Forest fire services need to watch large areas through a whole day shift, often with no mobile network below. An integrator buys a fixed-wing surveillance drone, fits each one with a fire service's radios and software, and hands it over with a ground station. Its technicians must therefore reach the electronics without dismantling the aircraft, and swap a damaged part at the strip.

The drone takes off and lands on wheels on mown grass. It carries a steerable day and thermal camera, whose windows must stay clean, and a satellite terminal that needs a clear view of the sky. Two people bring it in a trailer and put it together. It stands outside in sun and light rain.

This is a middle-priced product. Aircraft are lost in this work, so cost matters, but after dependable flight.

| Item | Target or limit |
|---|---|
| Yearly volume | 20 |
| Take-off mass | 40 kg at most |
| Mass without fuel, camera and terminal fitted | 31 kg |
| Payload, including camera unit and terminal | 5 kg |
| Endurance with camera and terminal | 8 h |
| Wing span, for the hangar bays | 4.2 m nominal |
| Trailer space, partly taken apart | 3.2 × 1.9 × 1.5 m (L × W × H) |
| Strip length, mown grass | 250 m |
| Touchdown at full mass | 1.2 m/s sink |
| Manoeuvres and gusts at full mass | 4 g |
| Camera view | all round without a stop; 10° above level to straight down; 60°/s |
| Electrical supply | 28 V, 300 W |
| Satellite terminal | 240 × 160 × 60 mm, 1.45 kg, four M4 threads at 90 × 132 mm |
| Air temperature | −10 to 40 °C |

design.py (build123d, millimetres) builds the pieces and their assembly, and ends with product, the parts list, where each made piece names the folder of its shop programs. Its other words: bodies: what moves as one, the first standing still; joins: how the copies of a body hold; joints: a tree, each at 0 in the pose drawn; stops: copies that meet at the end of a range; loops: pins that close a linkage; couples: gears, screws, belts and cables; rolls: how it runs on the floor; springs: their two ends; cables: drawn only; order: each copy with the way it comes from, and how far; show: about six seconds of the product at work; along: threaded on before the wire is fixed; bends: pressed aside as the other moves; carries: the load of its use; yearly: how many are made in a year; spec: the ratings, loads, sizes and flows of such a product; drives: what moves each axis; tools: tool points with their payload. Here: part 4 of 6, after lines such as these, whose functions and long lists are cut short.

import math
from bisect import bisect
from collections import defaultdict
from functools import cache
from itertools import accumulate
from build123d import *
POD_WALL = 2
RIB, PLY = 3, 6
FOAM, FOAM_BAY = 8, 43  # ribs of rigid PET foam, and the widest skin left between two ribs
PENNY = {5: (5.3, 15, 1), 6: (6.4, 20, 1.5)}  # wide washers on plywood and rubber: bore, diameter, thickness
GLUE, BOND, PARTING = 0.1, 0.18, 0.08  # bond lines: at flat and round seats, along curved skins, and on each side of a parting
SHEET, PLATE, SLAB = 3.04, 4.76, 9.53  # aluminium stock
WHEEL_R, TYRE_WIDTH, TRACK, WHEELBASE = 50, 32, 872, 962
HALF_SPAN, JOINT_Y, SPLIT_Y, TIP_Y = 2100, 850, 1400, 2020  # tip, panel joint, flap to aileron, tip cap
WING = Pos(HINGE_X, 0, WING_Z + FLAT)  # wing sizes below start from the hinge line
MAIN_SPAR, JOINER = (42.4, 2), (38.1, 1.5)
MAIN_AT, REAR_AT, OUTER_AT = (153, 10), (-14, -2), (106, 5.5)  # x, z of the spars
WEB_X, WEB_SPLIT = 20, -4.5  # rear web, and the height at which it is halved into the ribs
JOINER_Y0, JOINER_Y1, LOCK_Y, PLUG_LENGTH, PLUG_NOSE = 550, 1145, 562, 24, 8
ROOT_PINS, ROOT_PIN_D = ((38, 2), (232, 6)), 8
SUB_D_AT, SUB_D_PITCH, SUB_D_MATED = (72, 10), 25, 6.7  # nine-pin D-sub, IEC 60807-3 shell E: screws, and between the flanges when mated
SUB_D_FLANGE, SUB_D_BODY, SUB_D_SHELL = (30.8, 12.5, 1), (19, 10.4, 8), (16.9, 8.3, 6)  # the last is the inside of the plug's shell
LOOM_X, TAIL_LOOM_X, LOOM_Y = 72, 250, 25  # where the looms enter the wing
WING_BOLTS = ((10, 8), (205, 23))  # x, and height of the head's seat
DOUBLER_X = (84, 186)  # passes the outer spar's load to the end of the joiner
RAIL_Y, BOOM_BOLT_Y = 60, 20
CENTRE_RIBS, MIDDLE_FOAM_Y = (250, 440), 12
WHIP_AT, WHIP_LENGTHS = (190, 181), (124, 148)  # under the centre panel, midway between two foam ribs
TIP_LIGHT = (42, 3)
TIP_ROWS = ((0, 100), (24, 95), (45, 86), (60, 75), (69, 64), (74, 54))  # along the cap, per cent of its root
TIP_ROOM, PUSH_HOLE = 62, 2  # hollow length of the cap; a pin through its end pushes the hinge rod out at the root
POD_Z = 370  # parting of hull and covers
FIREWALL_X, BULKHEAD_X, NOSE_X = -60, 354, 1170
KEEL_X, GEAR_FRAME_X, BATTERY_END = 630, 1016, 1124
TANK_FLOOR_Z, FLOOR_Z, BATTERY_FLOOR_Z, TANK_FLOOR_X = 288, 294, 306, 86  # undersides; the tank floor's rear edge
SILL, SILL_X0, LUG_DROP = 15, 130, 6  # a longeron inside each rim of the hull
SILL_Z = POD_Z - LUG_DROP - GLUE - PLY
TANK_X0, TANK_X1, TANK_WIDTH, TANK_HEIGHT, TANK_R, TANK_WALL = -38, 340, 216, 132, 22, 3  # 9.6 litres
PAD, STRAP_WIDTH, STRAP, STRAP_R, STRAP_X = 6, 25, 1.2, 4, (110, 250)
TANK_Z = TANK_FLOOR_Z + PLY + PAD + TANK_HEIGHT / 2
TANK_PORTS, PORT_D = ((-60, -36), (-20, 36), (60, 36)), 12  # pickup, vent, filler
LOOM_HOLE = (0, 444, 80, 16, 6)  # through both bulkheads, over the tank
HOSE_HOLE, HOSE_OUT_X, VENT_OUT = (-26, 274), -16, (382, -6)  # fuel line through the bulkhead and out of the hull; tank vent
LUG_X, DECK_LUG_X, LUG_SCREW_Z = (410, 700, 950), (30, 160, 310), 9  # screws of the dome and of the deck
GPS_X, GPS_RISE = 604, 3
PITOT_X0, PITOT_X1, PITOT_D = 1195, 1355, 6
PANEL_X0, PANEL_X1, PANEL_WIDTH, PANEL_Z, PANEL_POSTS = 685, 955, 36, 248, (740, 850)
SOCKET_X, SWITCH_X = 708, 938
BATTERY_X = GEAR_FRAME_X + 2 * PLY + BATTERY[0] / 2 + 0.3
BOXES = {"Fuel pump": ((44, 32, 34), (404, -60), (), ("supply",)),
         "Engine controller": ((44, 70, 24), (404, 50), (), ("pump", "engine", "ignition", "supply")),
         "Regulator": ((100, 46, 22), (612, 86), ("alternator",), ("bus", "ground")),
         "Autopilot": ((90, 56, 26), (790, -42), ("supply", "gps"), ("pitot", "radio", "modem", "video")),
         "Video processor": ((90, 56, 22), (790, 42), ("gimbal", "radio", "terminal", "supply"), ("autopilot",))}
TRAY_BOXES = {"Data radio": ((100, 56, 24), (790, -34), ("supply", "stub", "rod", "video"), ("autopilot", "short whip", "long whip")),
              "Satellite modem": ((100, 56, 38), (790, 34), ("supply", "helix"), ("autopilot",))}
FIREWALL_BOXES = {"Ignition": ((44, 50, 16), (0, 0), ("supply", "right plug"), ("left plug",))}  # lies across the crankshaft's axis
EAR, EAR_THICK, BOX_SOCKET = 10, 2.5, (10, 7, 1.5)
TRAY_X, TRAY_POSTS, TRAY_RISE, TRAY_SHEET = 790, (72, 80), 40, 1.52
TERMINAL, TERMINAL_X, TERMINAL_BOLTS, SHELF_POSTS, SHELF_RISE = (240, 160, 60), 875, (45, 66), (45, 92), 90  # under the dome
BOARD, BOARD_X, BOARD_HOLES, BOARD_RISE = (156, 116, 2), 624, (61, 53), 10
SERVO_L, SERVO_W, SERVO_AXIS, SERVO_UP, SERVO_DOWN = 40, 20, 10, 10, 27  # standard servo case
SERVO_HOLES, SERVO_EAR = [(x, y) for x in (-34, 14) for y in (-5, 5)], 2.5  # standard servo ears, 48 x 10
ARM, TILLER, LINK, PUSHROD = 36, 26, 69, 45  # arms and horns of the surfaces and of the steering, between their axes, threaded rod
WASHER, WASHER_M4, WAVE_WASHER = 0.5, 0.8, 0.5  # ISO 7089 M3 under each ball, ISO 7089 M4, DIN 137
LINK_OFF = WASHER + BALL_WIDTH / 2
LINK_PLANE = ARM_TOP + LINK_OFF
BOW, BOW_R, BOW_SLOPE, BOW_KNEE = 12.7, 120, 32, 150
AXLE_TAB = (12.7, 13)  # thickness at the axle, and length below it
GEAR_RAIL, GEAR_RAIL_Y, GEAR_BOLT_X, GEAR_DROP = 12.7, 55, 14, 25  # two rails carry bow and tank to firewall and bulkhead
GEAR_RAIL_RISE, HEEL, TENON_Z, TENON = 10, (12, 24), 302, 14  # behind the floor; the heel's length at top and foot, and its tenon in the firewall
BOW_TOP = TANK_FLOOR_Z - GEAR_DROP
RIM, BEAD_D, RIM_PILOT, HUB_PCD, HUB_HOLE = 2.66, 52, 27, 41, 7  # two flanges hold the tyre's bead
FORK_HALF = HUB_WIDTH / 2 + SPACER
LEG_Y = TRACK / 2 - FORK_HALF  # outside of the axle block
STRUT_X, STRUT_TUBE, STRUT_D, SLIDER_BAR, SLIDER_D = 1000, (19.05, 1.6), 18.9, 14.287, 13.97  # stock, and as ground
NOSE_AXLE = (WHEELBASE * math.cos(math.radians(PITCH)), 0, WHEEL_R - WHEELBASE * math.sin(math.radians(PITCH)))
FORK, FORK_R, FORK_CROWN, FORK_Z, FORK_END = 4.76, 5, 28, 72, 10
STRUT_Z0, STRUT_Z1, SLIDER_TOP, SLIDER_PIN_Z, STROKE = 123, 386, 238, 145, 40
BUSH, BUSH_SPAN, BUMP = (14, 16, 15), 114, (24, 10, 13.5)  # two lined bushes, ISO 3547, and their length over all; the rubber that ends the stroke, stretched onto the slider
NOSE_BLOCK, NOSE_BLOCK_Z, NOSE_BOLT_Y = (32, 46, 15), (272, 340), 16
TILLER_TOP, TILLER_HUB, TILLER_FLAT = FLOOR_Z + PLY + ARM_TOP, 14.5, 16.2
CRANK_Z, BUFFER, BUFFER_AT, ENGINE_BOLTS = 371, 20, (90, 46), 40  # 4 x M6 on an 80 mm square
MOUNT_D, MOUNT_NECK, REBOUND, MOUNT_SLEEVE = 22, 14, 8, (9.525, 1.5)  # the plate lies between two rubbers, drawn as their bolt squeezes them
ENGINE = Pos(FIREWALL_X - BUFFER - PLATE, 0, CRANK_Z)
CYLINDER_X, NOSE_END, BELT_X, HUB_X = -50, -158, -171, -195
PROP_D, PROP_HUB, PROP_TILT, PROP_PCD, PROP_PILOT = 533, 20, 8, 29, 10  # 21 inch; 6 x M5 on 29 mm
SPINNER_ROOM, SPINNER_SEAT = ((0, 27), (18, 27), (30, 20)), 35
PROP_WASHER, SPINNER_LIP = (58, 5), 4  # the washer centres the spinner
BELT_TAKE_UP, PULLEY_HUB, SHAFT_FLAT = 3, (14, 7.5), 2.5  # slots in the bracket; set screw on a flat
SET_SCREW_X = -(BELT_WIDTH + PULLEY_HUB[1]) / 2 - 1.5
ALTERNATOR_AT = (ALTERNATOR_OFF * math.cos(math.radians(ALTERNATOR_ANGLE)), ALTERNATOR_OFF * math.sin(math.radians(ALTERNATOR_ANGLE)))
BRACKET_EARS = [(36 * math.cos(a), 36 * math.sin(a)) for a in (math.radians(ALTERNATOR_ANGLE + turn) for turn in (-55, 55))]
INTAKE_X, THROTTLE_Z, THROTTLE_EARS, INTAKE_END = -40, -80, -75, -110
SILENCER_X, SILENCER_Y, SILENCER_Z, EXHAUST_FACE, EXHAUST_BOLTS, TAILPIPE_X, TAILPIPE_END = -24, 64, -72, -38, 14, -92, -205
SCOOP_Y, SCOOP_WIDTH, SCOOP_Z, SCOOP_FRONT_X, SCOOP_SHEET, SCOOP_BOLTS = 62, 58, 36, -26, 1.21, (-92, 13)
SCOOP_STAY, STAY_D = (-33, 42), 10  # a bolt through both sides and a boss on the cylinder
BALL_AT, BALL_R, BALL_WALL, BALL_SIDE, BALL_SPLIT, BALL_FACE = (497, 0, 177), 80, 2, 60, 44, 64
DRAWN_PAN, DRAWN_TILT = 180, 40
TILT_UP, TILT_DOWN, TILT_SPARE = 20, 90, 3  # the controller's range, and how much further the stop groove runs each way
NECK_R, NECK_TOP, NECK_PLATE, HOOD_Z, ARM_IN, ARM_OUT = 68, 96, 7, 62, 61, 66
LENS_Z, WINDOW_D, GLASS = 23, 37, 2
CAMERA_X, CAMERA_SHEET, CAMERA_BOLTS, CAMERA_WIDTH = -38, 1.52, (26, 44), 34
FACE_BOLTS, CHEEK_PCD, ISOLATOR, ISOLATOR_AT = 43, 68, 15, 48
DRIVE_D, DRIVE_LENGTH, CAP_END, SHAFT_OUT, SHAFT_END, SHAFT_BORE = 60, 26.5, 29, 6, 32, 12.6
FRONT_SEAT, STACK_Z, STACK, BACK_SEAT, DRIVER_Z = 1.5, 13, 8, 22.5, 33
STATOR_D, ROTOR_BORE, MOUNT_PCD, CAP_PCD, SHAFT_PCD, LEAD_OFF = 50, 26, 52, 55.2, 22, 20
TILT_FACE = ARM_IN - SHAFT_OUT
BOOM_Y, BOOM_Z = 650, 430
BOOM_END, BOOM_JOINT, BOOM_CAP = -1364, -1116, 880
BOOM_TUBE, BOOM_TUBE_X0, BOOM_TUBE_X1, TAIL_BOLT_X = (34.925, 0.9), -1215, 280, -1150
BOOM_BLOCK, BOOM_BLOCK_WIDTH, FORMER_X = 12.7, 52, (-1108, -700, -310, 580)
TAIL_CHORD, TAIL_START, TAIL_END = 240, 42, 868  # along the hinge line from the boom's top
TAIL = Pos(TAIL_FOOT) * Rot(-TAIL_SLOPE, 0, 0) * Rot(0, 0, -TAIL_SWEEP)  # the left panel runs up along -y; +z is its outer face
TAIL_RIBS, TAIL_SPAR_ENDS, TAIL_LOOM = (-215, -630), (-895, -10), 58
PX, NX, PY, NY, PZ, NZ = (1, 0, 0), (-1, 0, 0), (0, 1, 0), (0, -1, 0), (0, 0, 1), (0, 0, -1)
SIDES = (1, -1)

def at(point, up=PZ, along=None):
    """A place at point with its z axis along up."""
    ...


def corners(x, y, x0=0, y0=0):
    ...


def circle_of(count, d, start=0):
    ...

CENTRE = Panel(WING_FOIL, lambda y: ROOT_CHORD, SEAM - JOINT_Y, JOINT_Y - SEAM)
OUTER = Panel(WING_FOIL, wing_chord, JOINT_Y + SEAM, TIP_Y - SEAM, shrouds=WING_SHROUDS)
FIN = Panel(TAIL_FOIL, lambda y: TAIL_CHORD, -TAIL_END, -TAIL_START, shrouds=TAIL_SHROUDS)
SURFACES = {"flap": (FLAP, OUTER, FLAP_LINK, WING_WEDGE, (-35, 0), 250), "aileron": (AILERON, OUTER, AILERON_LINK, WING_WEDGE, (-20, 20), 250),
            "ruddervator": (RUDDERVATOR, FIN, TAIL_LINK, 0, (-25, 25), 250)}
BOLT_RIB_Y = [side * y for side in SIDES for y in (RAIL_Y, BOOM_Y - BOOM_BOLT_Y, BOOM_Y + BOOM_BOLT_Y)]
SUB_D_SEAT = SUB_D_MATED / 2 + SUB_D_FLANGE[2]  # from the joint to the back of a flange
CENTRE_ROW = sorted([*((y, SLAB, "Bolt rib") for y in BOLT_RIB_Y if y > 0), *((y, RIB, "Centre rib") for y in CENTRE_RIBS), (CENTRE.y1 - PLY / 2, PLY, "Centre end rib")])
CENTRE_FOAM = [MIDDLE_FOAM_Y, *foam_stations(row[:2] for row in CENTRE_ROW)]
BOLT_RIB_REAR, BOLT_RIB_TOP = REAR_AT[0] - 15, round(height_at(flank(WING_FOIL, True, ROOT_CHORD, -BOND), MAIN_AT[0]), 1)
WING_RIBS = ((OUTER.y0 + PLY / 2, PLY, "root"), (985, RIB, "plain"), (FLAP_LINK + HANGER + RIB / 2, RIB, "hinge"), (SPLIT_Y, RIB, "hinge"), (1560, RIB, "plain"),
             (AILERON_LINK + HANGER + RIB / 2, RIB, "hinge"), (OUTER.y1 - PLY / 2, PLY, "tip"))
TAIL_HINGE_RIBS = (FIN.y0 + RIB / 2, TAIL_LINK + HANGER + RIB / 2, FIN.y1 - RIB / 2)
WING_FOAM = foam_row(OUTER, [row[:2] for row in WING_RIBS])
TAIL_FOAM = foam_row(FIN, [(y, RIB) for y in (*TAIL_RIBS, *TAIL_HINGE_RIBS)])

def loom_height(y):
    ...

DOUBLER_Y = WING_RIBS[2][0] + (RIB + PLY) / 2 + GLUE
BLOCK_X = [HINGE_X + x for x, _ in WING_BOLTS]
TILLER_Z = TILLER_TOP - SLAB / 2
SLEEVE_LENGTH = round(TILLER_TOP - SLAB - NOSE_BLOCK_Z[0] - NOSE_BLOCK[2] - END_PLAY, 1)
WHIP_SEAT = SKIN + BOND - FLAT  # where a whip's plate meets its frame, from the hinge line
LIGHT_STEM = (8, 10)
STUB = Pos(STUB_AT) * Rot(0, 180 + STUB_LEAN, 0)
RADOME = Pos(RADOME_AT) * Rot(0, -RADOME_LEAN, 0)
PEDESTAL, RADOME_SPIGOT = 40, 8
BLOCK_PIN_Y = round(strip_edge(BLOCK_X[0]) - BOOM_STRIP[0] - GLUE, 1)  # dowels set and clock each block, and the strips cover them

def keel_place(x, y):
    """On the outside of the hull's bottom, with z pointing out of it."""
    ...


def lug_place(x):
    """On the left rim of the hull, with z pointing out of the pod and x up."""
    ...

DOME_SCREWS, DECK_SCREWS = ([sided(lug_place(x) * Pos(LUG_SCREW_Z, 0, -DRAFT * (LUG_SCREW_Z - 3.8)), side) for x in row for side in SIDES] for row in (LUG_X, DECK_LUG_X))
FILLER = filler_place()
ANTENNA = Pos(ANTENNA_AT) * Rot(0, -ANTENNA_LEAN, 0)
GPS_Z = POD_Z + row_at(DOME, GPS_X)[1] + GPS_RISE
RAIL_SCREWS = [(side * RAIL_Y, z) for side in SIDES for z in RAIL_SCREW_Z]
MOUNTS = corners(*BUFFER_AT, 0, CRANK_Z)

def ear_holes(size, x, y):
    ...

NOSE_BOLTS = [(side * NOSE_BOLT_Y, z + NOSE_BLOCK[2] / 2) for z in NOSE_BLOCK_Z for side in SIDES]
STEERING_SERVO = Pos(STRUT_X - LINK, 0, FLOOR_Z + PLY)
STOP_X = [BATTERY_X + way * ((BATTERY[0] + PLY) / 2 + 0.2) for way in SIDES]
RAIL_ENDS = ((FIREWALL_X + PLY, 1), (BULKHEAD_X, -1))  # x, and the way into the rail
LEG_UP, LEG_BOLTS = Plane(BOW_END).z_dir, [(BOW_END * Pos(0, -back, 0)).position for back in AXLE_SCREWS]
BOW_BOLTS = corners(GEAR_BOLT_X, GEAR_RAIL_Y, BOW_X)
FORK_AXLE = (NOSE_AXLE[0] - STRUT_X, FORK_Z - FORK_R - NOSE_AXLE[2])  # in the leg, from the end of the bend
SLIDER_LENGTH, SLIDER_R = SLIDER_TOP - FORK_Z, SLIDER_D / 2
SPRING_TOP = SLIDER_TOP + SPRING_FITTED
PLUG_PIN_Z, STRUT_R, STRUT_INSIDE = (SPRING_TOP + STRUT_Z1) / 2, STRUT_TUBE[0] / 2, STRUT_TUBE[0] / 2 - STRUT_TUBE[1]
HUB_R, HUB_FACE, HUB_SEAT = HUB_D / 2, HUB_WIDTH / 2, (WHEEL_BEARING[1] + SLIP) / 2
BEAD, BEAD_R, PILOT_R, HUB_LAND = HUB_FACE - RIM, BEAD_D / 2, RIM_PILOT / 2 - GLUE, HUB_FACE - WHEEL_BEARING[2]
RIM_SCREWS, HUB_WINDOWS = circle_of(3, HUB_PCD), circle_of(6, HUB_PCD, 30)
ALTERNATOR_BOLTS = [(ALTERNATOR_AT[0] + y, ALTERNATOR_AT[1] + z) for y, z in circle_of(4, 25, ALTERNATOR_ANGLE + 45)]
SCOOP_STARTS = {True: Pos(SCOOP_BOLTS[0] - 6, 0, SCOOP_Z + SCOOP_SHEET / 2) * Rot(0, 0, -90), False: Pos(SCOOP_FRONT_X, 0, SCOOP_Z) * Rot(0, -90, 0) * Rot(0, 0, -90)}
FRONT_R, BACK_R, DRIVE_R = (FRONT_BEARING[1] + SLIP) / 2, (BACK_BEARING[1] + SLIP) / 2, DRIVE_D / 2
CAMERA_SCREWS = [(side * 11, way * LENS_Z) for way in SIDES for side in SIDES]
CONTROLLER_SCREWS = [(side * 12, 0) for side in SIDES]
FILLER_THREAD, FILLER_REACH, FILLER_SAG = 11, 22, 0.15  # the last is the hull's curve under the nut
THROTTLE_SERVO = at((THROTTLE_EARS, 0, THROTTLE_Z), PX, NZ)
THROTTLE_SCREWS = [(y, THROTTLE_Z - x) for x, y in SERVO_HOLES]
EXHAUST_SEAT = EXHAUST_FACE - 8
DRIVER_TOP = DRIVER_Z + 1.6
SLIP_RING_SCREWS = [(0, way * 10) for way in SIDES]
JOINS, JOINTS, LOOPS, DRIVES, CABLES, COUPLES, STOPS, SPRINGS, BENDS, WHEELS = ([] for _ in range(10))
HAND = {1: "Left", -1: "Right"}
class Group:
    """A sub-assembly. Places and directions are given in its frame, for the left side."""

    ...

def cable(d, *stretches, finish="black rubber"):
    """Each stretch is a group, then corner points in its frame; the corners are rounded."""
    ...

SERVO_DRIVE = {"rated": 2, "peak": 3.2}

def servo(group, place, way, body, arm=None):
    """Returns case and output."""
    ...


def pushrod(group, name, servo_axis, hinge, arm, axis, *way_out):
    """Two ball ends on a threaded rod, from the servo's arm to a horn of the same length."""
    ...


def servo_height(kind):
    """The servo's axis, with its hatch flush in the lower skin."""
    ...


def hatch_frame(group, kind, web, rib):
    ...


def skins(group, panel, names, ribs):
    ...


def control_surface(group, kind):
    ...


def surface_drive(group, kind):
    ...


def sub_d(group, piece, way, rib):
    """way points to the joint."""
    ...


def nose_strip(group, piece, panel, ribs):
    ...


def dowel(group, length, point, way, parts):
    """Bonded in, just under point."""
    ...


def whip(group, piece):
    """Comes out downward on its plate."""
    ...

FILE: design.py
def centre_wing():
    wing = Group("centre wing", WING)
    spar = wing.put("Main spar", at((MAIN_AT[0], CENTRE.y0, MAIN_AT[1]), PY, PZ))
    row = sorted([*CENTRE_ROW, *((y, FOAM, "Centre foam rib") for y in CENTRE_FOAM)])
    ribs = {side * y: wing.on(side).put(piece, Pos(0, y, 0), PY, JOINT_Y - y + 15, glue=spar) for side in SIDES for y, _, piece in row}
    wing.put("Rear spar", at((REAR_AT[0], CENTRE.y0, REAR_AT[1]), PY, PZ), PY, 2 * JOINT_Y + 10, glue=list(ribs.values()))
    for y in BOLT_RIB_Y:
        dowel(wing, 10, (BOLT_RIB_REAR, y, REAR_AT[1]), PX, ribs[y])
    for side in SIDES:
        dowel(wing, 10, (MAIN_AT[0], side * RAIL_Y, BOLT_RIB_TOP), NZ, ribs[side * RAIL_Y])
        sub_d(wing.on(side), "Wing socket", 1, ribs[side * row[-1][0]])
    strip = nose_strip(wing, "Centre nose strip", CENTRE, [ribs[side * y] for side in SIDES for y in (*CENTRE_RIBS, *CENTRE_FOAM)])
    frames = [wing.on(side).put("Whip frame", Pos(*WHIP_AT, WHIP_SEAT + PLY / 2), NZ, 30, glue=[ribs[side * y] for y in CENTRE_FOAM[2:4]]) for side in SIDES]
    lower, upper = skins(wing, CENTRE, ("Centre lower skin", "Centre upper skin"), [*ribs.values(), strip])
    JOINS.extend([lower, frame, "glue"] for frame in frames)
    for side, piece in ((1, "Long whip"), (-1, "Short whip")):
        whip(wing.on(side), piece)
    top = wing.on(1, WING.inverse())
    fairing = top.put("Wing fairing", Location(), PZ, 50, glue=upper)
    top.put("Rod antenna", ANTENNA * Pos(0, 0, 2), Plane(ANTENNA).z_dir, 20, glue=fairing)
    return wing


def outer_wing(side):
    hand = HAND[side]
    wing = Group(f"{hand.lower()} wing", WING, side)

    def foam_ribs(wanted, seat):
        return [wing.put(f"Foam rib {k + 1}", Pos(0, y, 0), PX, 20, glue=seat) for k, (y, kind) in enumerate(WING_FOAM) if kind == wanted]

    web = wing.put("Wing web", at((WEB_X + RIB / 2, 0, 0), PZ, PY))
    ribs = [wing.put(f"Wing rib {k + 1}", Pos(0, y, 0), PZ, 60, glue=web) for k, (y, *_) in enumerate(WING_RIBS)]
    doubler = wing.put("Joiner doubler", Pos(0, DOUBLER_Y, 0), PY, 20, glue=ribs[2])
    foam = foam_ribs("foam", web)
    spar = wing.put("Outer spar", at((OUTER_AT[0], OUTER.y0, OUTER_AT[1]), PY, PZ), PY, TIP_Y - JOINT_Y + 10, glue=[*ribs, *foam, doubler])
    foam += foam_ribs("nose", spar)
    start = at((MAIN_AT[0], JOINER_Y0, MAIN_AT[1]), PY, PZ)
    joiner = wing.put("Joiner", start, NY, JOINER_Y1 - JOINT_Y + 10, glue=[*ribs[:3], doubler])
    dowel(wing, 20, (DOUBLER_X[1], DOUBLER_Y, MAIN_AT[1]), NX, doubler)
    wing.put("Joiner plug", start, NY, 30, glue=joiner)
    wing.put("Root pin", [at((x, JOINT_Y - 10, z), PY) for x, z in ROOT_PINS], NY, 20, glue=ribs[0])
    sub_d(wing, "Wing plug", -1, ribs[0])
    hatch_frame(wing, "flap", web, ribs[2])
    hatch_frame(wing, "aileron", web, ribs[5])
    strip = nose_strip(wing, "Wing nose strip", OUTER, [*ribs[1:-1], *foam])
    skins(wing, OUTER, (f"{hand} wing lower skin", f"{hand} wing upper skin"), [*ribs, *foam, web, strip])
    for kind in ("flap", "aileron"):
        control_surface(wing, kind)
    wing.put("Wing hinge rod", at((0, JOINT_Y, 0), PY, PZ), NY, TIP_Y - JOINT_Y + TIP_ROOM + 10)  # captive between the tip and the centre wing
    tip = wing.put(f"{hand} wing tip", Pos(0, OUTER.y1 + BOND, 0), PY, TIP_ROOM + 10, glue=ribs[-1])
    light = (TIP_LIGHT[0], OUTER.y1 + BOND + TIP_ROWS[-1][0], TIP_LIGHT[1])
    wing.put("Red light" if side > 0 else "Green light", at(light, PY), PY, 20, glue=tip)
    for kind in ("flap", "aileron"):
        surface_drive(wing, kind)
    plug, passed = JOINT_Y + SUB_D_SEAT + SUB_D_BODY[2], sorted([y for y, *_ in WING_RIBS[1:]] + [y for y, kind in WING_FOAM if kind == "foam"])
    for x, d, end in ((-5, 3, "flap"), (0, 3, "aileron"), (5, 2, None)):
        y = SURFACES[end][2] - LINK_PLANE - SERVO_DOWN if end else light[1] - LIGHT_STEM[1]
        holes = [(LOOM_X + x, rib, loom_height(rib)) for rib in (passed[0] - FOAM, passed[bisect(passed, y) - 1] + FOAM / 2)]
        last = (LINK - 8, servo_height(end) + 4) if end else TIP_LIGHT
        cable(d, (wing, (LOOM_X + x, plug, SUB_D_AT[1]), (LOOM_X + x, plug + 10, SUB_D_AT[1]), *holes, (last[0], y - 14, last[1]), (last[0], y, last[1])))
    return wing


def tail_panel(side):
    hand = HAND[side]
    fin = Group(f"{hand.lower()} tail panel", TAIL, side)
    full, noses = ([Pos(0, y, 0) for y, kind in TAIL_FOAM if kind == wanted] for wanted in ("foam", "nose"))
    web = fin.put("Tail web", at((WEB_X + RIB / 2, 0, 0), PZ, PY))
    hinged = fin.put("Tail hinge rib", [Pos(0, y, 0) for y in TAIL_HINGE_RIBS], PZ, 40, glue=web)
    ribs = hinged + fin.put("Tail rib", [Pos(0, y, 0) for y in TAIL_RIBS], PZ, 40, glue=web) + fin.put("Tail foam rib", full, PX, 20, glue=web)
    spar = fin.put("Tail spar", at((OUTER_AT[0], TAIL_SPAR_ENDS[0], 0), PY, PZ), PY, TAIL_END + 40, glue=ribs)
    ribs += fin.put("Tail nose rib", noses, PX, 20, glue=spar)
    hatch_frame(fin, "ruddervator", web, hinged[1])
    strip = nose_strip(fin, "Tail nose strip", FIN, ribs)
    skins(fin, FIN, (f"{hand} tail inner skin", f"{hand} tail outer skin"), [*ribs, web, strip])
    control_surface(fin, "ruddervator")
    fin.put("Tail hinge rod", at((0, FIN.y0 + 0.5, 0), PY, PZ), PY, TAIL_END, glue=hinged)
    surface_drive(fin, "ruddervator")
    foot = fin.on(side, TAIL.inverse())
    socket = foot.put(f"{hand} tail socket", Location(), Plane(TAIL).y_dir, 45, glue=[spar, hinged[2]])
    foot.put("Tail light", at((BOOM_END, BOOM_Y, BOOM_Z), NX), NX, 20, glue=socket)
    if side < 0:
        foot.put("Stub antenna", STUB * Pos(0, 0, 2), Plane(STUB).z_dir, 20, glue=socket)
    return fin, [spar, hinged[0]]


def tail():
    group = Group("tail")
    apex = group.put("Apex")
    for side in SIDES:
        panel, ends = tail_panel(side)
        group.on(side, TAIL).take(panel, PY, 45)
        JOINS.extend([apex, end, "glue"] for end in ends)
    group.put("Helix antenna", RADOME * Pos(0, 0, RADOME_SPIGOT), Plane(RADOME).z_dir, 20, glue=apex)
    group.put("Radome", RADOME, Plane(RADOME).z_dir, 170, glue=apex)
    return group


def boom(side):
    group = Group(f"{HAND[side].lower()} boom", Pos(0, BOOM_Y, BOOM_Z), side)
    spine = group.put("Boom tube", at((BOOM_TUBE_X0, 0, 0), PX))
    blocks = [group.put("Boom block", Pos(x, 0, 0), PX, BOOM_TUBE_X1 - x + 15, glue=spine) for x in BLOCK_X]
    for x, holder in zip(BLOCK_X, blocks):
        for way in SIDES:
            dowel(group, 10, (x, way * BLOCK_PIN_Y, 0), (0, -way, 0), holder)
    formers = [group.put(f"Boom former {k + 1}", Pos(x, 0, 0), NX, x - BOOM_TUBE_X0 + 10, glue=spine) for k, x in reversed(list(enumerate(FORMER_X[:-1])))]
    strips = [group.put("Boom strip", at((0, 0, 0), PY), PY, 20, glue=formers[:-1] + blocks)]
    front = group.put(f"Boom former {len(FORMER_X)}", Pos(FORMER_X[-1], 0, 0), NY, 20, glue=strips)
    strips.append(group.put("Boom strip", at((0, 0, 0), NY), NY, 20, glue=[front, *formers[:-1], *blocks]))
    lower = group.put("Boom lower shell", Location(), NZ, 60, glue=[front, *formers, *blocks, *strips])
    nose = group.put("Boom nose", Location(), PZ, 40, glue=lower)
    group.put("Boom upper shell", Location(), PZ, 50, glue=[front, *formers, *strips, lower, nose])
    return group


def wheel(parent, name, place, on):
    """Its z points away from the loose rim. Returns the group."""
    group = parent.sub(name, place, name)
    hub = group.put("Wheel hub")
    WHEELS.append([name, group.put("Tyre", Location(), NZ, 40, press=hub)])
    group.put("Wheel rim", Pos(0, 0, RIM / 2 - HUB_FACE), NZ, 20)
    group.screws("ISO7380", 3, 8, [(x, y, -HUB_FACE) for x, y in RIM_SCREWS], NZ)
    group.bearing("Wheel bearing", Pos(0, 0, HUB_LAND), PZ, hub, on)
    group.put("Bearing spacer", Pos(0, 0, -HUB_LAND), NZ, 30, on)
    group.bearing("Wheel bearing", Pos(0, 0, -HUB_FACE), NZ, hub, on)
    group.hinge(name, on, (0, 0, 0), PZ)
    return group


def main_gear(pod):
    pod.put("Gear bow", Location(), NZ)
    pod.screws("ISO4762", 6, 25, [(x, y, BOW_TOP - BOW) for x, y in BOW_BOLTS], NZ)
    for side in SIDES:
        leg, place = pod.on(side), at((0, TRACK / 2, WHEEL_R), PY)
        leg.put("Axle block", at((0, LEG_Y, WHEEL_R), PZ, PY), -LEG_UP, 30)
        leg.screws("ISO4762", 6, 25, LEG_BOLTS, LEG_UP)
        axle = wheel(leg, f"{HAND[side].lower()} wheel", place, "airframe")
        axle.screws("ISO4762", 8, 60, [(0, 0, HUB_FACE)], PZ, "airframe")
        axle.put("Axle spacer", Pos(0, 0, -FORK_HALF), NZ, 40, "airframe")
        leg.take(axle, PY, 35)
        leg.put("Axle nut", at((0, LEG_Y - AXLE_TAB[0], WHEEL_R), NY), NY, 20)


def steering_blocks(pod):
    """The screws point aft, away from the battery."""
    pod.put("Steering block", [Pos(STRUT_X, 0, z + NOSE_BLOCK[2] / 2) for z in NOSE_BLOCK_Z], NX, 30)
    pod.put("Washer M4", [at((GEAR_FRAME_X + PLY, *bolt), PX) for bolt in NOSE_BOLTS], PX, 12)
    pod.screws("ISO4762", 4, 45, [(GEAR_FRAME_X + PLY + WASHER_M4, *bolt) for bolt in NOSE_BOLTS], PX)
    pod.put("Lock nut M4", [at((STRUT_X - NOSE_BLOCK[0] / 2, *bolt), NX) for bolt in NOSE_BOLTS], NX, 12)


def nose_gear(pod):
    """The leg is pinned on the bench and goes in from below; one screw through the steering arm holds it."""
    steer, slide, axis, across = "nose steering", "nose spring", pod.on(1, Pos(STRUT_X, 0, 0)), Rot(0, 0, 90)
    leg = axis.sub("nose leg", body=slide)
    fork = leg.put("Nose fork", Pos(0, 0, FORK_Z))
    slider = leg.put("Nose slider", Pos(0, 0, FORK_Z) * across, PZ, 10, weld=fork)  # TIG, from below
    bump = leg.put("Bump ring", Pos(0, 0, FORK_Z + FORK + BUMP[1] / 2), PZ, SLIDER_LENGTH, press=slider)
    guide = leg.sub("nose strut", Pos(0, 0, STRUT_Z0) * across, steer)
    strut = guide.put("Steering tube")
    bushes = [guide.put("Strut bush", Pos(0, 0, z), NZ, z + BUSH[2] + 5, press=strut) for z in (BUSH_SPAN - BUSH[2], 0)]
    guide.put("Thrust sleeve", Pos(0, 0, NOSE_BLOCK_Z[0] - SLEEVE_LENGTH - STRUT_Z0), PZ, STRUT_Z1 - NOSE_BLOCK_Z[0] + 30, glue=strut)  # carries the nose
    leg.take(guide, PZ, SLIDER_TOP - STRUT_Z0 + 10)
    pin = leg.put("Slider pin", at((0, -10, SLIDER_PIN_Z), PY), PY, 25, press=slider)
    spring = leg.put("Nose spring", Pos(0, 0, SLIDER_TOP), PZ, STRUT_Z1 - SLIDER_TOP + 10, steer)
    plug = leg.put("Spring plug", Pos(0, 0, SPRING_TOP) * across, PZ, 20, steer)
    leg.put("Steering pin", at((0, -9, PLUG_PIN_Z), PY), PY, 25, steer, press=plug)
    hub = wheel(leg, "nose wheel", at((FORK_AXLE[0], 0, NOSE_AXLE[2]), NY), slide)
    for side in SIDES:
        hub.put("Axle spacer", at((0, 0, side * FORK_HALF), (0, 0, -side)), (0, 0, side), 20, slide)
    leg.take(hub, NZ, 70)
    leg.screws("ISO4762", 8, 60, [(FORK_AXLE[0], -FORK_HALF - FORK, NOSE_AXLE[2])], NY)
    leg.put("Axle nut", at((FORK_AXLE[0], FORK_HALF + FORK, NOSE_AXLE[2]), PY), PY, 20)
    sideways = (-50, 0, 0), (0, 0, 240)
    axis.step(axis.new("Thrust sleeve", Pos(0, 0, NOSE_BLOCK_Z[0] + NOSE_BLOCK[2]), steer), path=axis.path((0, 0, SLEEVE_LENGTH), *sideways))
    axis.step(axis.new("Steering arm", Pos(0, 0, TILLER_Z), steer), path=axis.path(*sideways))
    axis.take(leg, NZ, 150)
    axis.screws("ISO7380", 4, 8, [(-TILLER_FLAT, 0, TILLER_Z)], NX, steer)
    axis.hinge(steer, "airframe", (0, 0, TILLER_Z), PZ, (-30, 30))
    JOINTS.append({"name": slide, "type": "slide", "on": steer, "moves": slide, "at": axis.point((0, 0, SLIDER_PIN_Z)), "axis": axis.way(PZ), "range": [0, STROKE]})
    STOPS.extend({"joint": slide, "at": end, "between": [pin, strut]} for end in (0, STROKE))
    BENDS.extend([bump, other] for other in (strut, bushes[1]))
    SPRINGS.append({"copy": spring, "from": [steer, axis.point((0, 0, SPRING_TOP))], "to": [slide, axis.point((0, 0, SLIDER_TOP))]})
    DRIVES.append({"joint": steer, "by": servo(pod, STEERING_SERVO, PZ, steer + " servo", "Short servo arm"), **SERVO_DRIVE, "speed": 250})
    pod.on(1, STEERING_SERVO).screws("TAPPING", 2.9, 9.5, [(x, y, SERVO_EAR) for x, y in SERVO_HOLES], PZ)
    z = TILLER_TOP + LINK_OFF
    pushrod(pod, steer, (STRUT_X - LINK, 0, z), (STRUT_X, 0, z), (0, TILLER, 0), PZ, (0, 0, 4), (0, 12, 0), (0, 0, 200))


def boxes(group, table, screw=9.5):
    for name, (size, (x, y), *_) in table.items():
        group.put(name, Pos(x, y, 0), PZ, 50)
        group.screws("TAPPING", 2.9, screw, [(*point, EAR_THICK) for point in ear_holes(size, x, y)], PZ)


def gimbal_drive(parent, name, place, fixed, turn):
    """The shaft belongs to the yoke in both drives; turn is its angle in the housing."""
    group = parent.sub(name + " drive", place, fixed)
    housing = group.put("Drive housing")
    front = group.bearing("Output bearing", Pos(0, 0, FRONT_SEAT), PZ, housing, "camera pan")
    stator = group.put("Motor stator", Location(), PZ, 30, glue=housing)
    spindle = group.sub(name + " shaft", Rot(0, 0, turn), "camera pan")
    shaft = spindle.put("Drive shaft", glue=front)
    rotor = spindle.put("Motor rotor", Pos(0, 0, STACK_Z), PZ, 25, glue=shaft)
    group.take(spindle, PZ, 40)
    end = group.sub(name + " cap")
    back = end.bearing("Back bearing", Pos(0, 0, BACK_SEAT), NZ, end.put("Drive cap"), "camera pan")
    JOINS.append([back, shaft, "glue"])  # cures under a light end load, which takes up the play
    group.take(end, PZ, 15)
    group.put("Encoder ring", Pos(0, 0, CAP_END + 0.5), PZ, 10, "camera pan", glue=shaft)
    group.put("Motor driver", Location(), PZ, 10)
    group.screws("ISO4762", 2.5, 12, [(x, y, DRIVER_TOP) for x, y in circle_of(4, CAP_PCD, 45)], PZ)
    cable(3, (group, (LEAD_OFF, 0, DRIVER_Z), (LEAD_OFF, 0, STACK_Z + STACK + 4)))  # three phases
    DRIVES.append({"joint": name, "by": [stator, rotor], "rated": 0.25, "peak": 0.5, "speed": 120})
    return group, shaft


GIMBAL = Pos(BALL_AT)
PAN = GIMBAL * Rot(0, 0, DRAWN_PAN)
TILT = PAN * Rot(0, DRAWN_TILT, 0)
PAN_FACE = NECK_TOP + SHAFT_OUT


def pan_unit(pod):
    base = pod.on(1, GIMBAL)
    base.put("Isolator", [Pos(x, y, PAN_FACE) for x, y in corners(ISOLATOR_AT, ISOLATOR_AT)], NZ, 20)
    base.put("Wave washer M4", [Pos(x, y, PAN_FACE + ISOLATOR + PLY) for x, y in corners(ISOLATOR_AT, ISOLATOR_AT)], PZ, 10)
    base.screws("ISO7380", 4, 10, [(x, y, PAN_FACE + ISOLATOR + PLY + WAVE_WASHER) for x, y in corners(ISOLATOR_AT, ISOLATOR_AT)], PZ)
    drive, shaft = gimbal_drive(base, "camera pan", Pos(0, 0, PAN_FACE), "airframe", DRAWN_PAN)
    drive.step([drive.new("Slip ring"), drive.new("Slip ring rotor", body="camera pan", glue=shaft)], PZ, 30)
    drive.screws("ISO4762", 2.5, 4, [(x, y, DRIVER_TOP + 2.4) for x, y in SLIP_RING_SCREWS], PZ)
    drive.put("Gimbal plate", Pos(0, 0, -SHEET / 2), NZ, 15)
    drive.screws("ISO7380", 3, 8, [(x, y, -SHEET) for x, y in circle_of(4, MOUNT_PCD)], NZ)
    base.take(drive, NZ, 50)
    base.screws("ISO7380", 4, 6, [(x, y, PAN_FACE - SHEET) for x, y in corners(ISOLATOR_AT, ISOLATOR_AT)], NZ)
    base.hinge("camera pan", "airframe", (0, 0, 0), PZ)


def camera_ball(pod):
    yoke = pod.on(1, PAN)
    yoke.body = "camera pan"
    yoke.put("Yoke", Location(), NZ, 60)
    yoke.screws("ISO7380", 3, 12, [(x, y, NECK_TOP - NECK_PLATE) for x, y in circle_of(4, SHAFT_PCD, 45)], NZ)
    ball_group = pod.sub("camera ball", TILT, "camera tilt")
    shell = ball_group.put("Ball body")
    drive, _ = gimbal_drive(ball_group, "camera tilt", at((0, TILT_FACE, 0), NY), "camera tilt", DRAWN_TILT)
    ball_group.take(drive, path=ball_group.path((0, -20, 0), (100, 0, 0)))
    ball_group.screws("ISO7380", 3, 8, [(x, TILT_FACE + 3, z) for x, z in circle_of(4, MOUNT_PCD)], PY)
    ball_group.bearing("Wheel bearing", at((0, -TILT_FACE - 3, 0), PY), NY, shell, "camera pan")
    cameras = ball_group.sub("cameras", Pos(CAMERA_X, 0, 0))
    cameras.put("Camera plate", Pos(CAMERA_SHEET / 2, 0, 0))
    for name, z in (("Thermal camera", LENS_Z), ("Daylight camera", -LENS_Z)):
        cameras.put(name, Pos(CAMERA_SHEET, 0, z), PX, 20)
    cameras.screws("ISO7380", 3, 6, [(0, y, z) for y, z in CAMERA_SCREWS], NX)
    cameras.put("Gimbal controller", at((0, 0, 0), NX, PY), NX, 10)
    cameras.screws("TAPPING", 2.2, 4.5, [(-3, y, z) for y, z in CONTROLLER_SCREWS], NX)
    ball_group.take(cameras, PX, 100)
    ball_group.screws("TAPPING", 2.9, 9.5, [(CAMERA_X + CAMERA_SHEET, y, z) for y, z in corners(*CAMERA_BOLTS)], PX)
    face = ball_group.put("Ball face", Location(), PX, 30)
    for name, z in (("Thermal window", LENS_Z), ("Camera window", -LENS_Z)):
        ball_group.put(name, at((BALL_FACE - GLASS, 0, z), PX), PX, 10, glue=face)
    ball_group.screws("TAPPING", 2.2, 6.5, [(BALL_SPLIT + 2, y, z) for y, z in corners(FACE_BOLTS, FACE_BOLTS)], PX)
    yoke.take(ball_group, NZ, 140)
    yoke.screws("ISO7380", 3, 10, [(x, ARM_OUT, z) for x, z in circle_of(4, SHAFT_PCD, 45)], PY)
    yoke.put("Tilt pin", at((0, -ARM_OUT, 0), PY), NY, 25)
    yoke.screws("TAPPING", 2.2, 6.5, [(x, -ARM_OUT - 2, z) for x, z in circle_of(4, SHAFT_PCD, 45)], NY)
    for side in SIDES:
        yoke.put("Cheek", at((0, 0, 0), (0, side, 0)), (0, side, 0), 20)
        yoke.screws("TAPPING", 2.2, 6.5, [(x, side * (ARM_OUT + 2), z) for x, z in circle_of(4, CHEEK_PCD, 45)], (0, side, 0))
    yoke.hinge("camera tilt", "camera pan", (0, 0, 0), PY, (-TILT_UP - DRAWN_TILT, TILT_DOWN - DRAWN_TILT))
    rotor, turn = PAN_FACE + DRIVER_TOP - 24.2, NECK_TOP - NECK_PLATE - 5
    socket, behind, driver = CAMERA_X - 6, CAMERA_X - 18, TILT_FACE - (DRIVER_Z + DRIVER_TOP) / 2
    cable(3, (yoke, (0, 0, rotor), (0, 0, turn), (0, ARM_IN + 1.5, turn), (0, ARM_IN + 1.5, 36), (0, 74, 19), (0, 74, 0), (0, 50, 0)),
          (ball_group, (0, 30, 0), (0, 8, 2), (-22, 8, 2), (-37, 24, 4), (behind, 24, 4), (behind, 4, 4), (socket, 4, 4)))
    cable(3, (ball_group, (socket, 2, -4), (behind, 2, -4), (behind, driver, -4), (-DRIVE_R + 0.3, driver, -4)))
    for way in SIDES:
        cable(3, (ball_group, (socket, -4, way * 5), (behind, -4, way * 5), (behind, -28, way * LENS_Z), (-24, -28, way * LENS_Z), (-24, -CAMERA_WIDTH / 2, way * LENS_Z)))


PROP = Rot(-PROP_TILT, 0, 0)


def engine(pod):
    """Four bolts pass right through the rubbers and are drawn up against sleeves, so the engine stays on if a rubber tears."""
    pod.screws("ISO4762", 6, 50, pod.wide_washers(6, [(FIREWALL_X + PLY, *point) for point in MOUNTS], PX), PX)
    for piece, x in (("Penny washer M6", FIREWALL_X), *((piece, FIREWALL_X - PENNY[6][2]) for piece in ("Mount sleeve", "Engine buffer"))):
        pod.put(piece, [at((x, *point), NX) for point in MOUNTS], NX, 50)
    unit = pod.sub("engine", ENGINE)
    case = unit.new("Engine")
    crank, butterfly = unit.new("Crankshaft", PROP, "propeller"), unit.new("Throttle", Pos(INTAKE_X, 0, THROTTLE_Z), "throttle")
    unit.step([case, crank, butterfly])
    unit.put("Engine plate", Pos(PLATE / 2, 0, 0), PX, 20)
    unit.screws("ISO4762", 6, 16, [(PLATE, y, z) for y, z in corners(ENGINE_BOLTS, ENGINE_BOLTS)], PX)
    pod.take(unit, NX)
    bay = pod.on(1, ENGINE)
    for side in SIDES:
        half = bay.on(side)
        for piece, x in (("Rebound ring", 0), ("Penny washer M6", -REBOUND), ("Lock nut M6", -REBOUND - PENNY[6][2])):
            half.step([half.new(piece, at((x, BUFFER_AT[0], way * BUFFER_AT[1]), NX)) for way in SIDES], path=half.path((-19 - x, 0, 0), (0, 70, 0)))
    drive = servo(bay, THROTTLE_SERVO, NX, "throttle")
    JOINS.append([drive[1], butterfly, "press"])  # a 25-tooth spline that slides in
    bay.screws("ISO4762", 3, 8, [(THROTTLE_EARS, y, z) for y, z in THROTTLE_SCREWS], NX)
    bay.put("Air filter", Pos(INTAKE_X, 0, INTAKE_END), NZ, 20, clamp=case)
    dynamo = bay.sub("alternator")
    dynamo.put("Alternator bracket", Pos(NOSE_END - PLATE / 2, 0, 0))
    stator, shaft = dynamo.new("Alternator", Pos(NOSE_END, *ALTERNATOR_AT)), dynamo.new("Alternator shaft", Pos(NOSE_END, *ALTERNATOR_AT), "alternator")
    dynamo.step([stator, shaft], PX, 30)
    dynamo.screws("ISO7380", 3, 10, [(NOSE_END - PLATE, y, z) for y, z in ALTERNATOR_BOLTS], NX)
    small = dynamo.put("Alternator pulley", Pos(BELT_X, *ALTERNATOR_AT), NX, 20, "alternator")
    dynamo.put("Set screw M3x4", Pos(BELT_X + SET_SCREW_X, ALTERNATOR_AT[0], ALTERNATOR_AT[1] + SHAFT_FLAT + 4), PZ, 10, "alternator")
    bay.take(dynamo, (0, *ALTERNATOR_AT), 50)
    bay.screws("ISO7380", 4, 12, [(NOSE_END - PLATE, y, z) for y, z in BRACKET_EARS], NX)
    belt = bay.new("Belt", Pos(BELT_X, 0, 0))
    bay.step(belt, in_place="wound")  # slipped over both pulleys while the bracket is loose
    for side in SIDES:
        half = bay.on(side)
        half.put("Silencer", Pos(0, SILENCER_Y, 0), NZ, 30)
        half.screws("ISO4762", 5, 16, [(CYLINDER_X + way * EXHAUST_BOLTS, SILENCER_Y, EXHAUST_SEAT) for way in SIDES], NZ)
    bay.hinge("propeller", "airframe", (HUB_X, 0, 0), PX)
    bay.hinge("alternator", "airframe", (BELT_X, *ALTERNATOR_AT), PX)
    bay.hinge("throttle", "airframe", (INTAKE_X, 0, THROTTLE_Z), PX, (0, 80))
    COUPLES.append({"follows": "alternator", "drive": "propeller", "between": [small, crank], "belt": belt})
    DRIVES.extend([{"joint": "propeller", "by": [case, crank], "rated": 7, "peak": 8, "speed": 7500 * 6}, {"joint": "throttle", "by": drive, **SERVO_DRIVE, "speed": 300}])


def scoops(pod):
    bay = pod.on(1, ENGINE)
    for side in SIDES:
        half, scoop = bay.on(side), bay.sub(f"{HAND[side].lower()} scoop", Pos(0, side * SCOOP_Y, 0))
        sides = [Pos(0, way * (SCOOP_WIDTH - SCOOP_SHEET) / 2, 0) for way in SIDES]
        first = scoop.put("Scoop side", sides[0])
        walls = [scoop.put("Scoop back" if back else "Scoop front", place, NY, 10, weld=first) for back, place in SCOOP_STARTS.items()]  # TIG
        scoop.put("Scoop side", sides[1], NY, 10, weld=walls)
        half.take(scoop, PZ, 30)
        half.screws("ISO7380", 4, 8, [(SCOOP_BOLTS[0], SCOOP_Y + way * SCOOP_BOLTS[1], SCOOP_Z + SCOOP_SHEET) for way in SIDES], PZ)
        half.screws("ISO4762", 4, 65, [(SCOOP_STAY[0], SCOOP_Y + SCOOP_WIDTH / 2, SCOOP_STAY[1])], PY)
        half.put("Lock nut M4", at((SCOOP_STAY[0], SCOOP_Y - SCOOP_WIDTH / 2, SCOOP_STAY[1]), NY), NY, 10)


def propeller(pod):
    hub, back = pod.on(1, ENGINE * PROP), HUB_X - PROP_HUB - PROP_WASHER[1]
    hub.body = "propeller"
    hub.put("Propeller", Pos(HUB_X - PROP_HUB / 2, 0, 0), NX, 30)
    hub.put("Propeller washer", at((HUB_X - PROP_HUB, 0, 0), NX, PY), NX, 20)
    hub.screws("ISO4762", 5, 35, [(back, y, z) for y, z in circle_of(6, PROP_PCD)], NX)
    hub.put("Spinner", at((back, 0, 0), NX), NX, 20)
    hub.screws("ISO4762", 5, 45, [(back - SPINNER_SEAT, 0, 0)], NX)


FLOOR_TOP = FLOOR_Z + PLY
BOARD_TOP = FLOOR_TOP + BOARD_RISE + BOARD[2]
IGNITION = at((FIREWALL_X, 0, CRANK_Z), NX, PY)


def tank_bay(pod, floor):
    """All that lies over the tank is screwed."""
    vessel = pod.sub("tank")
    tank = vessel.put("Fuel tank", Pos((TANK_X0 + TANK_X1) / 2, 0, TANK_Z))
    vessel.put("Tank fitting", [at((TANK_X1, y, TANK_Z + z), PX) for y, z in TANK_PORTS], PX, 20, press=tank)
    pod.take(vessel, PZ, 230)
    pod.step([pod.new("Tank strap", Pos(x, 0, TANK_FLOOR_Z), tie=[tank, floor]) for x in STRAP_X], in_place="tied")
    pod.put("Wing rail", [Pos(0, side * RAIL_Y, 0) for side in SIDES], PZ, 100)
    for x, way in RAIL_ENDS:
        pod.screws("ISO7380", 5, 16, pod.wide_washers(5, [(x - way * PLY, *point) for point in RAIL_SCREWS], (-way, 0, 0)), (-way, 0, 0))
    pod.put("Deck", Pos(0, 0, POD_Z), PZ, 100)
    cover_screws(pod, DECK_SCREWS)


def cover_screws(pod, places):
    for place in places:
        pod.on(1, Pos(0, 0, POD_Z) * place).screws("ISO7380", 4, 8, [(0, 0, 0)], PZ)

def fuselage():
    pod = Group("aircraft")
    floor = pod.put("Tank floor", Pos(0, 0, TANK_FLOOR_Z + PLY / 2))
    keelsons = pod.put("Gear rail", [Pos(0, side * GEAR_RAIL_Y, 0) for side in SIDES], NZ, 40, glue=floor)
    pod.put("Tank pad", [Pos(x, 0, TANK_FLOOR_Z + PLY + PAD / 2) for x in STRAP_X], PZ, 20, glue=floor)
    wall = pod.sub("firewall")
    firewall = wall.put("Firewall", Pos(FIREWALL_X + PLY / 2, 0, 0), glue=keelsons)
    wall.put("Edge trim", Pos(FIREWALL_X + PLY / 2, *LOOM_HOLE[:2]), NX, 15, snap=firewall)
    boxes(wall.on(1, IGNITION), FIREWALL_BOXES)
    pod.take(wall, NX, 30)
    pod.screws("ISO7380", 6, 12, pod.wide_washers(6, [(FIREWALL_X, side * GEAR_RAIL_Y, TENON_Z + TENON / 2) for side in SIDES], NX), NX)
    bulkhead = pod.put("Bulkhead", Pos(BULKHEAD_X + PLY / 2, 0, 0), PX, 30, glue=[floor, *keelsons])
    pod.put("Edge trim", Pos(BULKHEAD_X + PLY / 2, *LOOM_HOLE[:2]), PX, 15, snap=bulkhead)
    front = pod.sub("gear frame")
    frame = front.put("Gear frame", Pos(GEAR_FRAME_X + PLY / 2, 0, 0))
    shelf = front.put("Battery floor", Pos(0, 0, BATTERY_FLOOR_Z + PLY / 2), PX, 20, glue=frame)
    front.put("Battery stop", Pos(STOP_X[1], 0, 0), PZ, 20, glue=[shelf, frame])
    steering_blocks(front)
    front.put("Battery stop", Pos(STOP_X[0], 0, 0), PZ, 20, glue=shelf)
    battery = front.put("Battery", Pos(BATTERY_X, 0, BATTERY_FLOOR_Z + PLY), PZ)
    front.step(front.new("Battery strap", Pos(BATTERY_X, 0, BATTERY_FLOOR_Z), tie=[battery, shelf]), in_place="tied")
    bay = pod.sub("front floor", Pos(0, 0, FLOOR_TOP))
    deck = bay.put("Front floor", Pos(0, 0, -PLY / 2), glue=[bulkhead, frame])
    bay.put("Servo frame", Pos(STEERING_SERVO.position.X, 0, 0), PZ, 15, glue=deck)
    boxes(bay, BOXES)
    pod.take(bay, PX, 30)
    pod.take(front, PX, 30)
    keel = pod.put("Keel frame", Pos(KEEL_X + PLY / 2, 0, 0), NZ, 20, glue=deck)
    sills = {side: pod.on(side).put("Sill", at((0, 0, SILL_Z + PLY / 2), PY), PY, 30, glue=[bulkhead, frame]) for side in SIDES}
    pan_unit(pod)
    top = pod.on(1, Pos(0, 0, FLOOR_TOP))
    posts = (("Board standoff", 3, 10, corners(*BOARD_HOLES, BOARD_X)), ("Tray standoff", 3, 10, corners(*TRAY_POSTS, TRAY_X)), ("Shelf standoff", 4, 12, corners(*SHELF_POSTS, TERMINAL_X)))
    for piece, d, length, points in posts:
        top.put(piece, [Pos(x, y, 0) for x, y in points], PZ, 20)
        top.screws("ISO7380", d, length, [(x, y, -PLY) for x, y in points], NZ)
    belly = pod.sub("belly panel")
    belly.put("Belly panel")
    belly.put("Ground socket", at((SOCKET_X, 0, PANEL_Z), NZ), NZ, 20)
    belly.put("Panel nut M12", Pos(SOCKET_X, 0, PANEL_Z + 3), PZ, 15)
    belly.put("Kill switch", at((SWITCH_X, 0, PANEL_Z + 3), NZ), PZ, 30)
    belly.put("Panel nut M6", at((SWITCH_X, 0, PANEL_Z), NZ), NZ, 25)
    shell = pod.on(1, Pos(0, 0, POD_Z))
    hull = shell.put("Hull", Location(), NZ, 130, glue=[firewall, bulkhead, keel, frame, floor, deck, shelf, *sills.values()])
    inlet = shell.on(1, FILLER)
    coupling = inlet.put("Fuel coupling", Location(), PZ, 30)
    inlet.put("Panel nut M12", at((0, 0, -POD_WALL - FILLER_SAG), NZ), NZ, FILLER_REACH)
    inlet.put("Filler cap", Location(), PZ, 15, press=coupling)
    pod.put("Grommet", keel_place(HOSE_OUT_X, HOSE_HOLE[0]), NZ, 15, snap=hull)
    pod.take(belly, NZ, 60)
    top.screws("TAPPING", 2.9, 13, [(x, 0, 0) for x in PANEL_POSTS], PZ)
    for side in SIDES:
        for x in (*DECK_LUG_X, *LUG_X):
            lug = shell.on(side, lug_place(x))
            holder = lug.put("Cover lug", Location(), PX, 30, glue=[hull, sills[side]] if x > SILL_X0 else hull)
            lug.put("Insert", Pos(LUG_SCREW_Z, 0, -POD_WALL - 1.1), PZ, 10, press=holder)  # melted in
    cone = shell.put("Nose cone", Location(), PZ, 70, glue=hull)
    shell.put("Pitot", at((PITOT_X0, 0, 0), PX), PX, 30, glue=cone)
    main_gear(pod)
    nose_gear(pod)
    top.put("Power board", Pos(BOARD_X, 0, BOARD_RISE), PZ, 30)
    top.screws("ISO7380", 3, 6, [(x, y, BOARD_RISE + BOARD[2]) for x, y in corners(*BOARD_HOLES, BOARD_X)], PZ)
    top.put("Avionics tray", Pos(TRAY_X, 0, TRAY_RISE + TRAY_SHEET / 2), PZ, 30)
    tray = top.on(1, Pos(0, 0, TRAY_RISE + TRAY_SHEET))
    tray.screws("ISO7380", 3, 6, [(x, y, 0) for x, y in corners(*TRAY_POSTS, TRAY_X)], PZ)
    boxes(tray, TRAY_BOXES, 6.5)
    link = top.sub("satellite link", Pos(TERMINAL_X, 0, SHELF_RISE))
    link.put("Terminal shelf", Pos(0, 0, SHEET / 2))
    link.put("Satellite terminal", Pos(0, 0, SHEET), PZ, 20)
    link.screws("ISO7380", 4, 10, [(x, y, 0) for x, y in corners(*TERMINAL_BOLTS)], NZ)
    top.take(link, PZ, 60)
    top.screws("ISO7380", 4, 10, [(x, y, SHELF_RISE + SHEET) for x, y in corners(*SHELF_POSTS, TERMINAL_X)], PZ)
    camera_ball(pod)
    engine(pod)
    tank_bay(pod, floor)
    scoops(pod)
    return pod


def aircraft():
    plane = fuselage()
    plane.take(centre_wing(), PZ, 90)
    wing = plane.on(1, WING)
    for side in SIDES:
        plane.take(boom(side), NZ, 40)
    for (x, head), length in zip(WING_BOLTS, (35, 50)):
        wing.screws("ISO4762", 5, length, [(x, y, head) for y in BOLT_RIB_Y], PZ)
    plane.take(tail(), NX, 110)
    for side in SIDES:
        half = plane.on(side)
        half.screws("ISO4762", 4, 50, [(TAIL_BOLT_X, BOOM_Y - 21, BOOM_Z)], NY)
        half.put("Lock nut M4", at((TAIL_BOLT_X, BOOM_Y + 21, BOOM_Z), PY), PY, 12)
        half.take(outer_wing(side), PY, JOINT_Y - JOINER_Y0 + PLUG_NOSE + 10)
        wing.on(side).screws("ISO7380", 5, 16, [(MAIN_AT[0], LOCK_Y, MAIN_AT[1] + MAIN_SPAR[0] / 2)], PZ)
    lid = plane.sub("cover")
    cover = lid.put("Dome cover", Pos(0, 0, POD_Z))
    base = lid.put("GPS base", Location(), PZ, 20, glue=cover)
    lid.put("GPS antenna", Pos(GPS_X, 0, GPS_Z), PZ, 20, glue=base)
    for side in SIDES:
        lid.on(side).put(f"{HAND[side]} vent hood", Location(), PY, 20, glue=cover)
    plane.take(lid, PZ, 170)
    cover_screws(plane, DOME_SCREWS)
    propeller(plane)
    plane.put("Pitot cover", Pos(PITOT_X1, 0, POD_Z), PX, 40, "pitot cover")
    JOINTS.append({"name": "pitot cover", "type": "slide", "on": "airframe", "moves": "pitot cover", "at": plane.point((PITOT_X1, 0, POD_Z)), "axis": plane.way(PX), "range": [0, 40], "loose": True})
    return plane
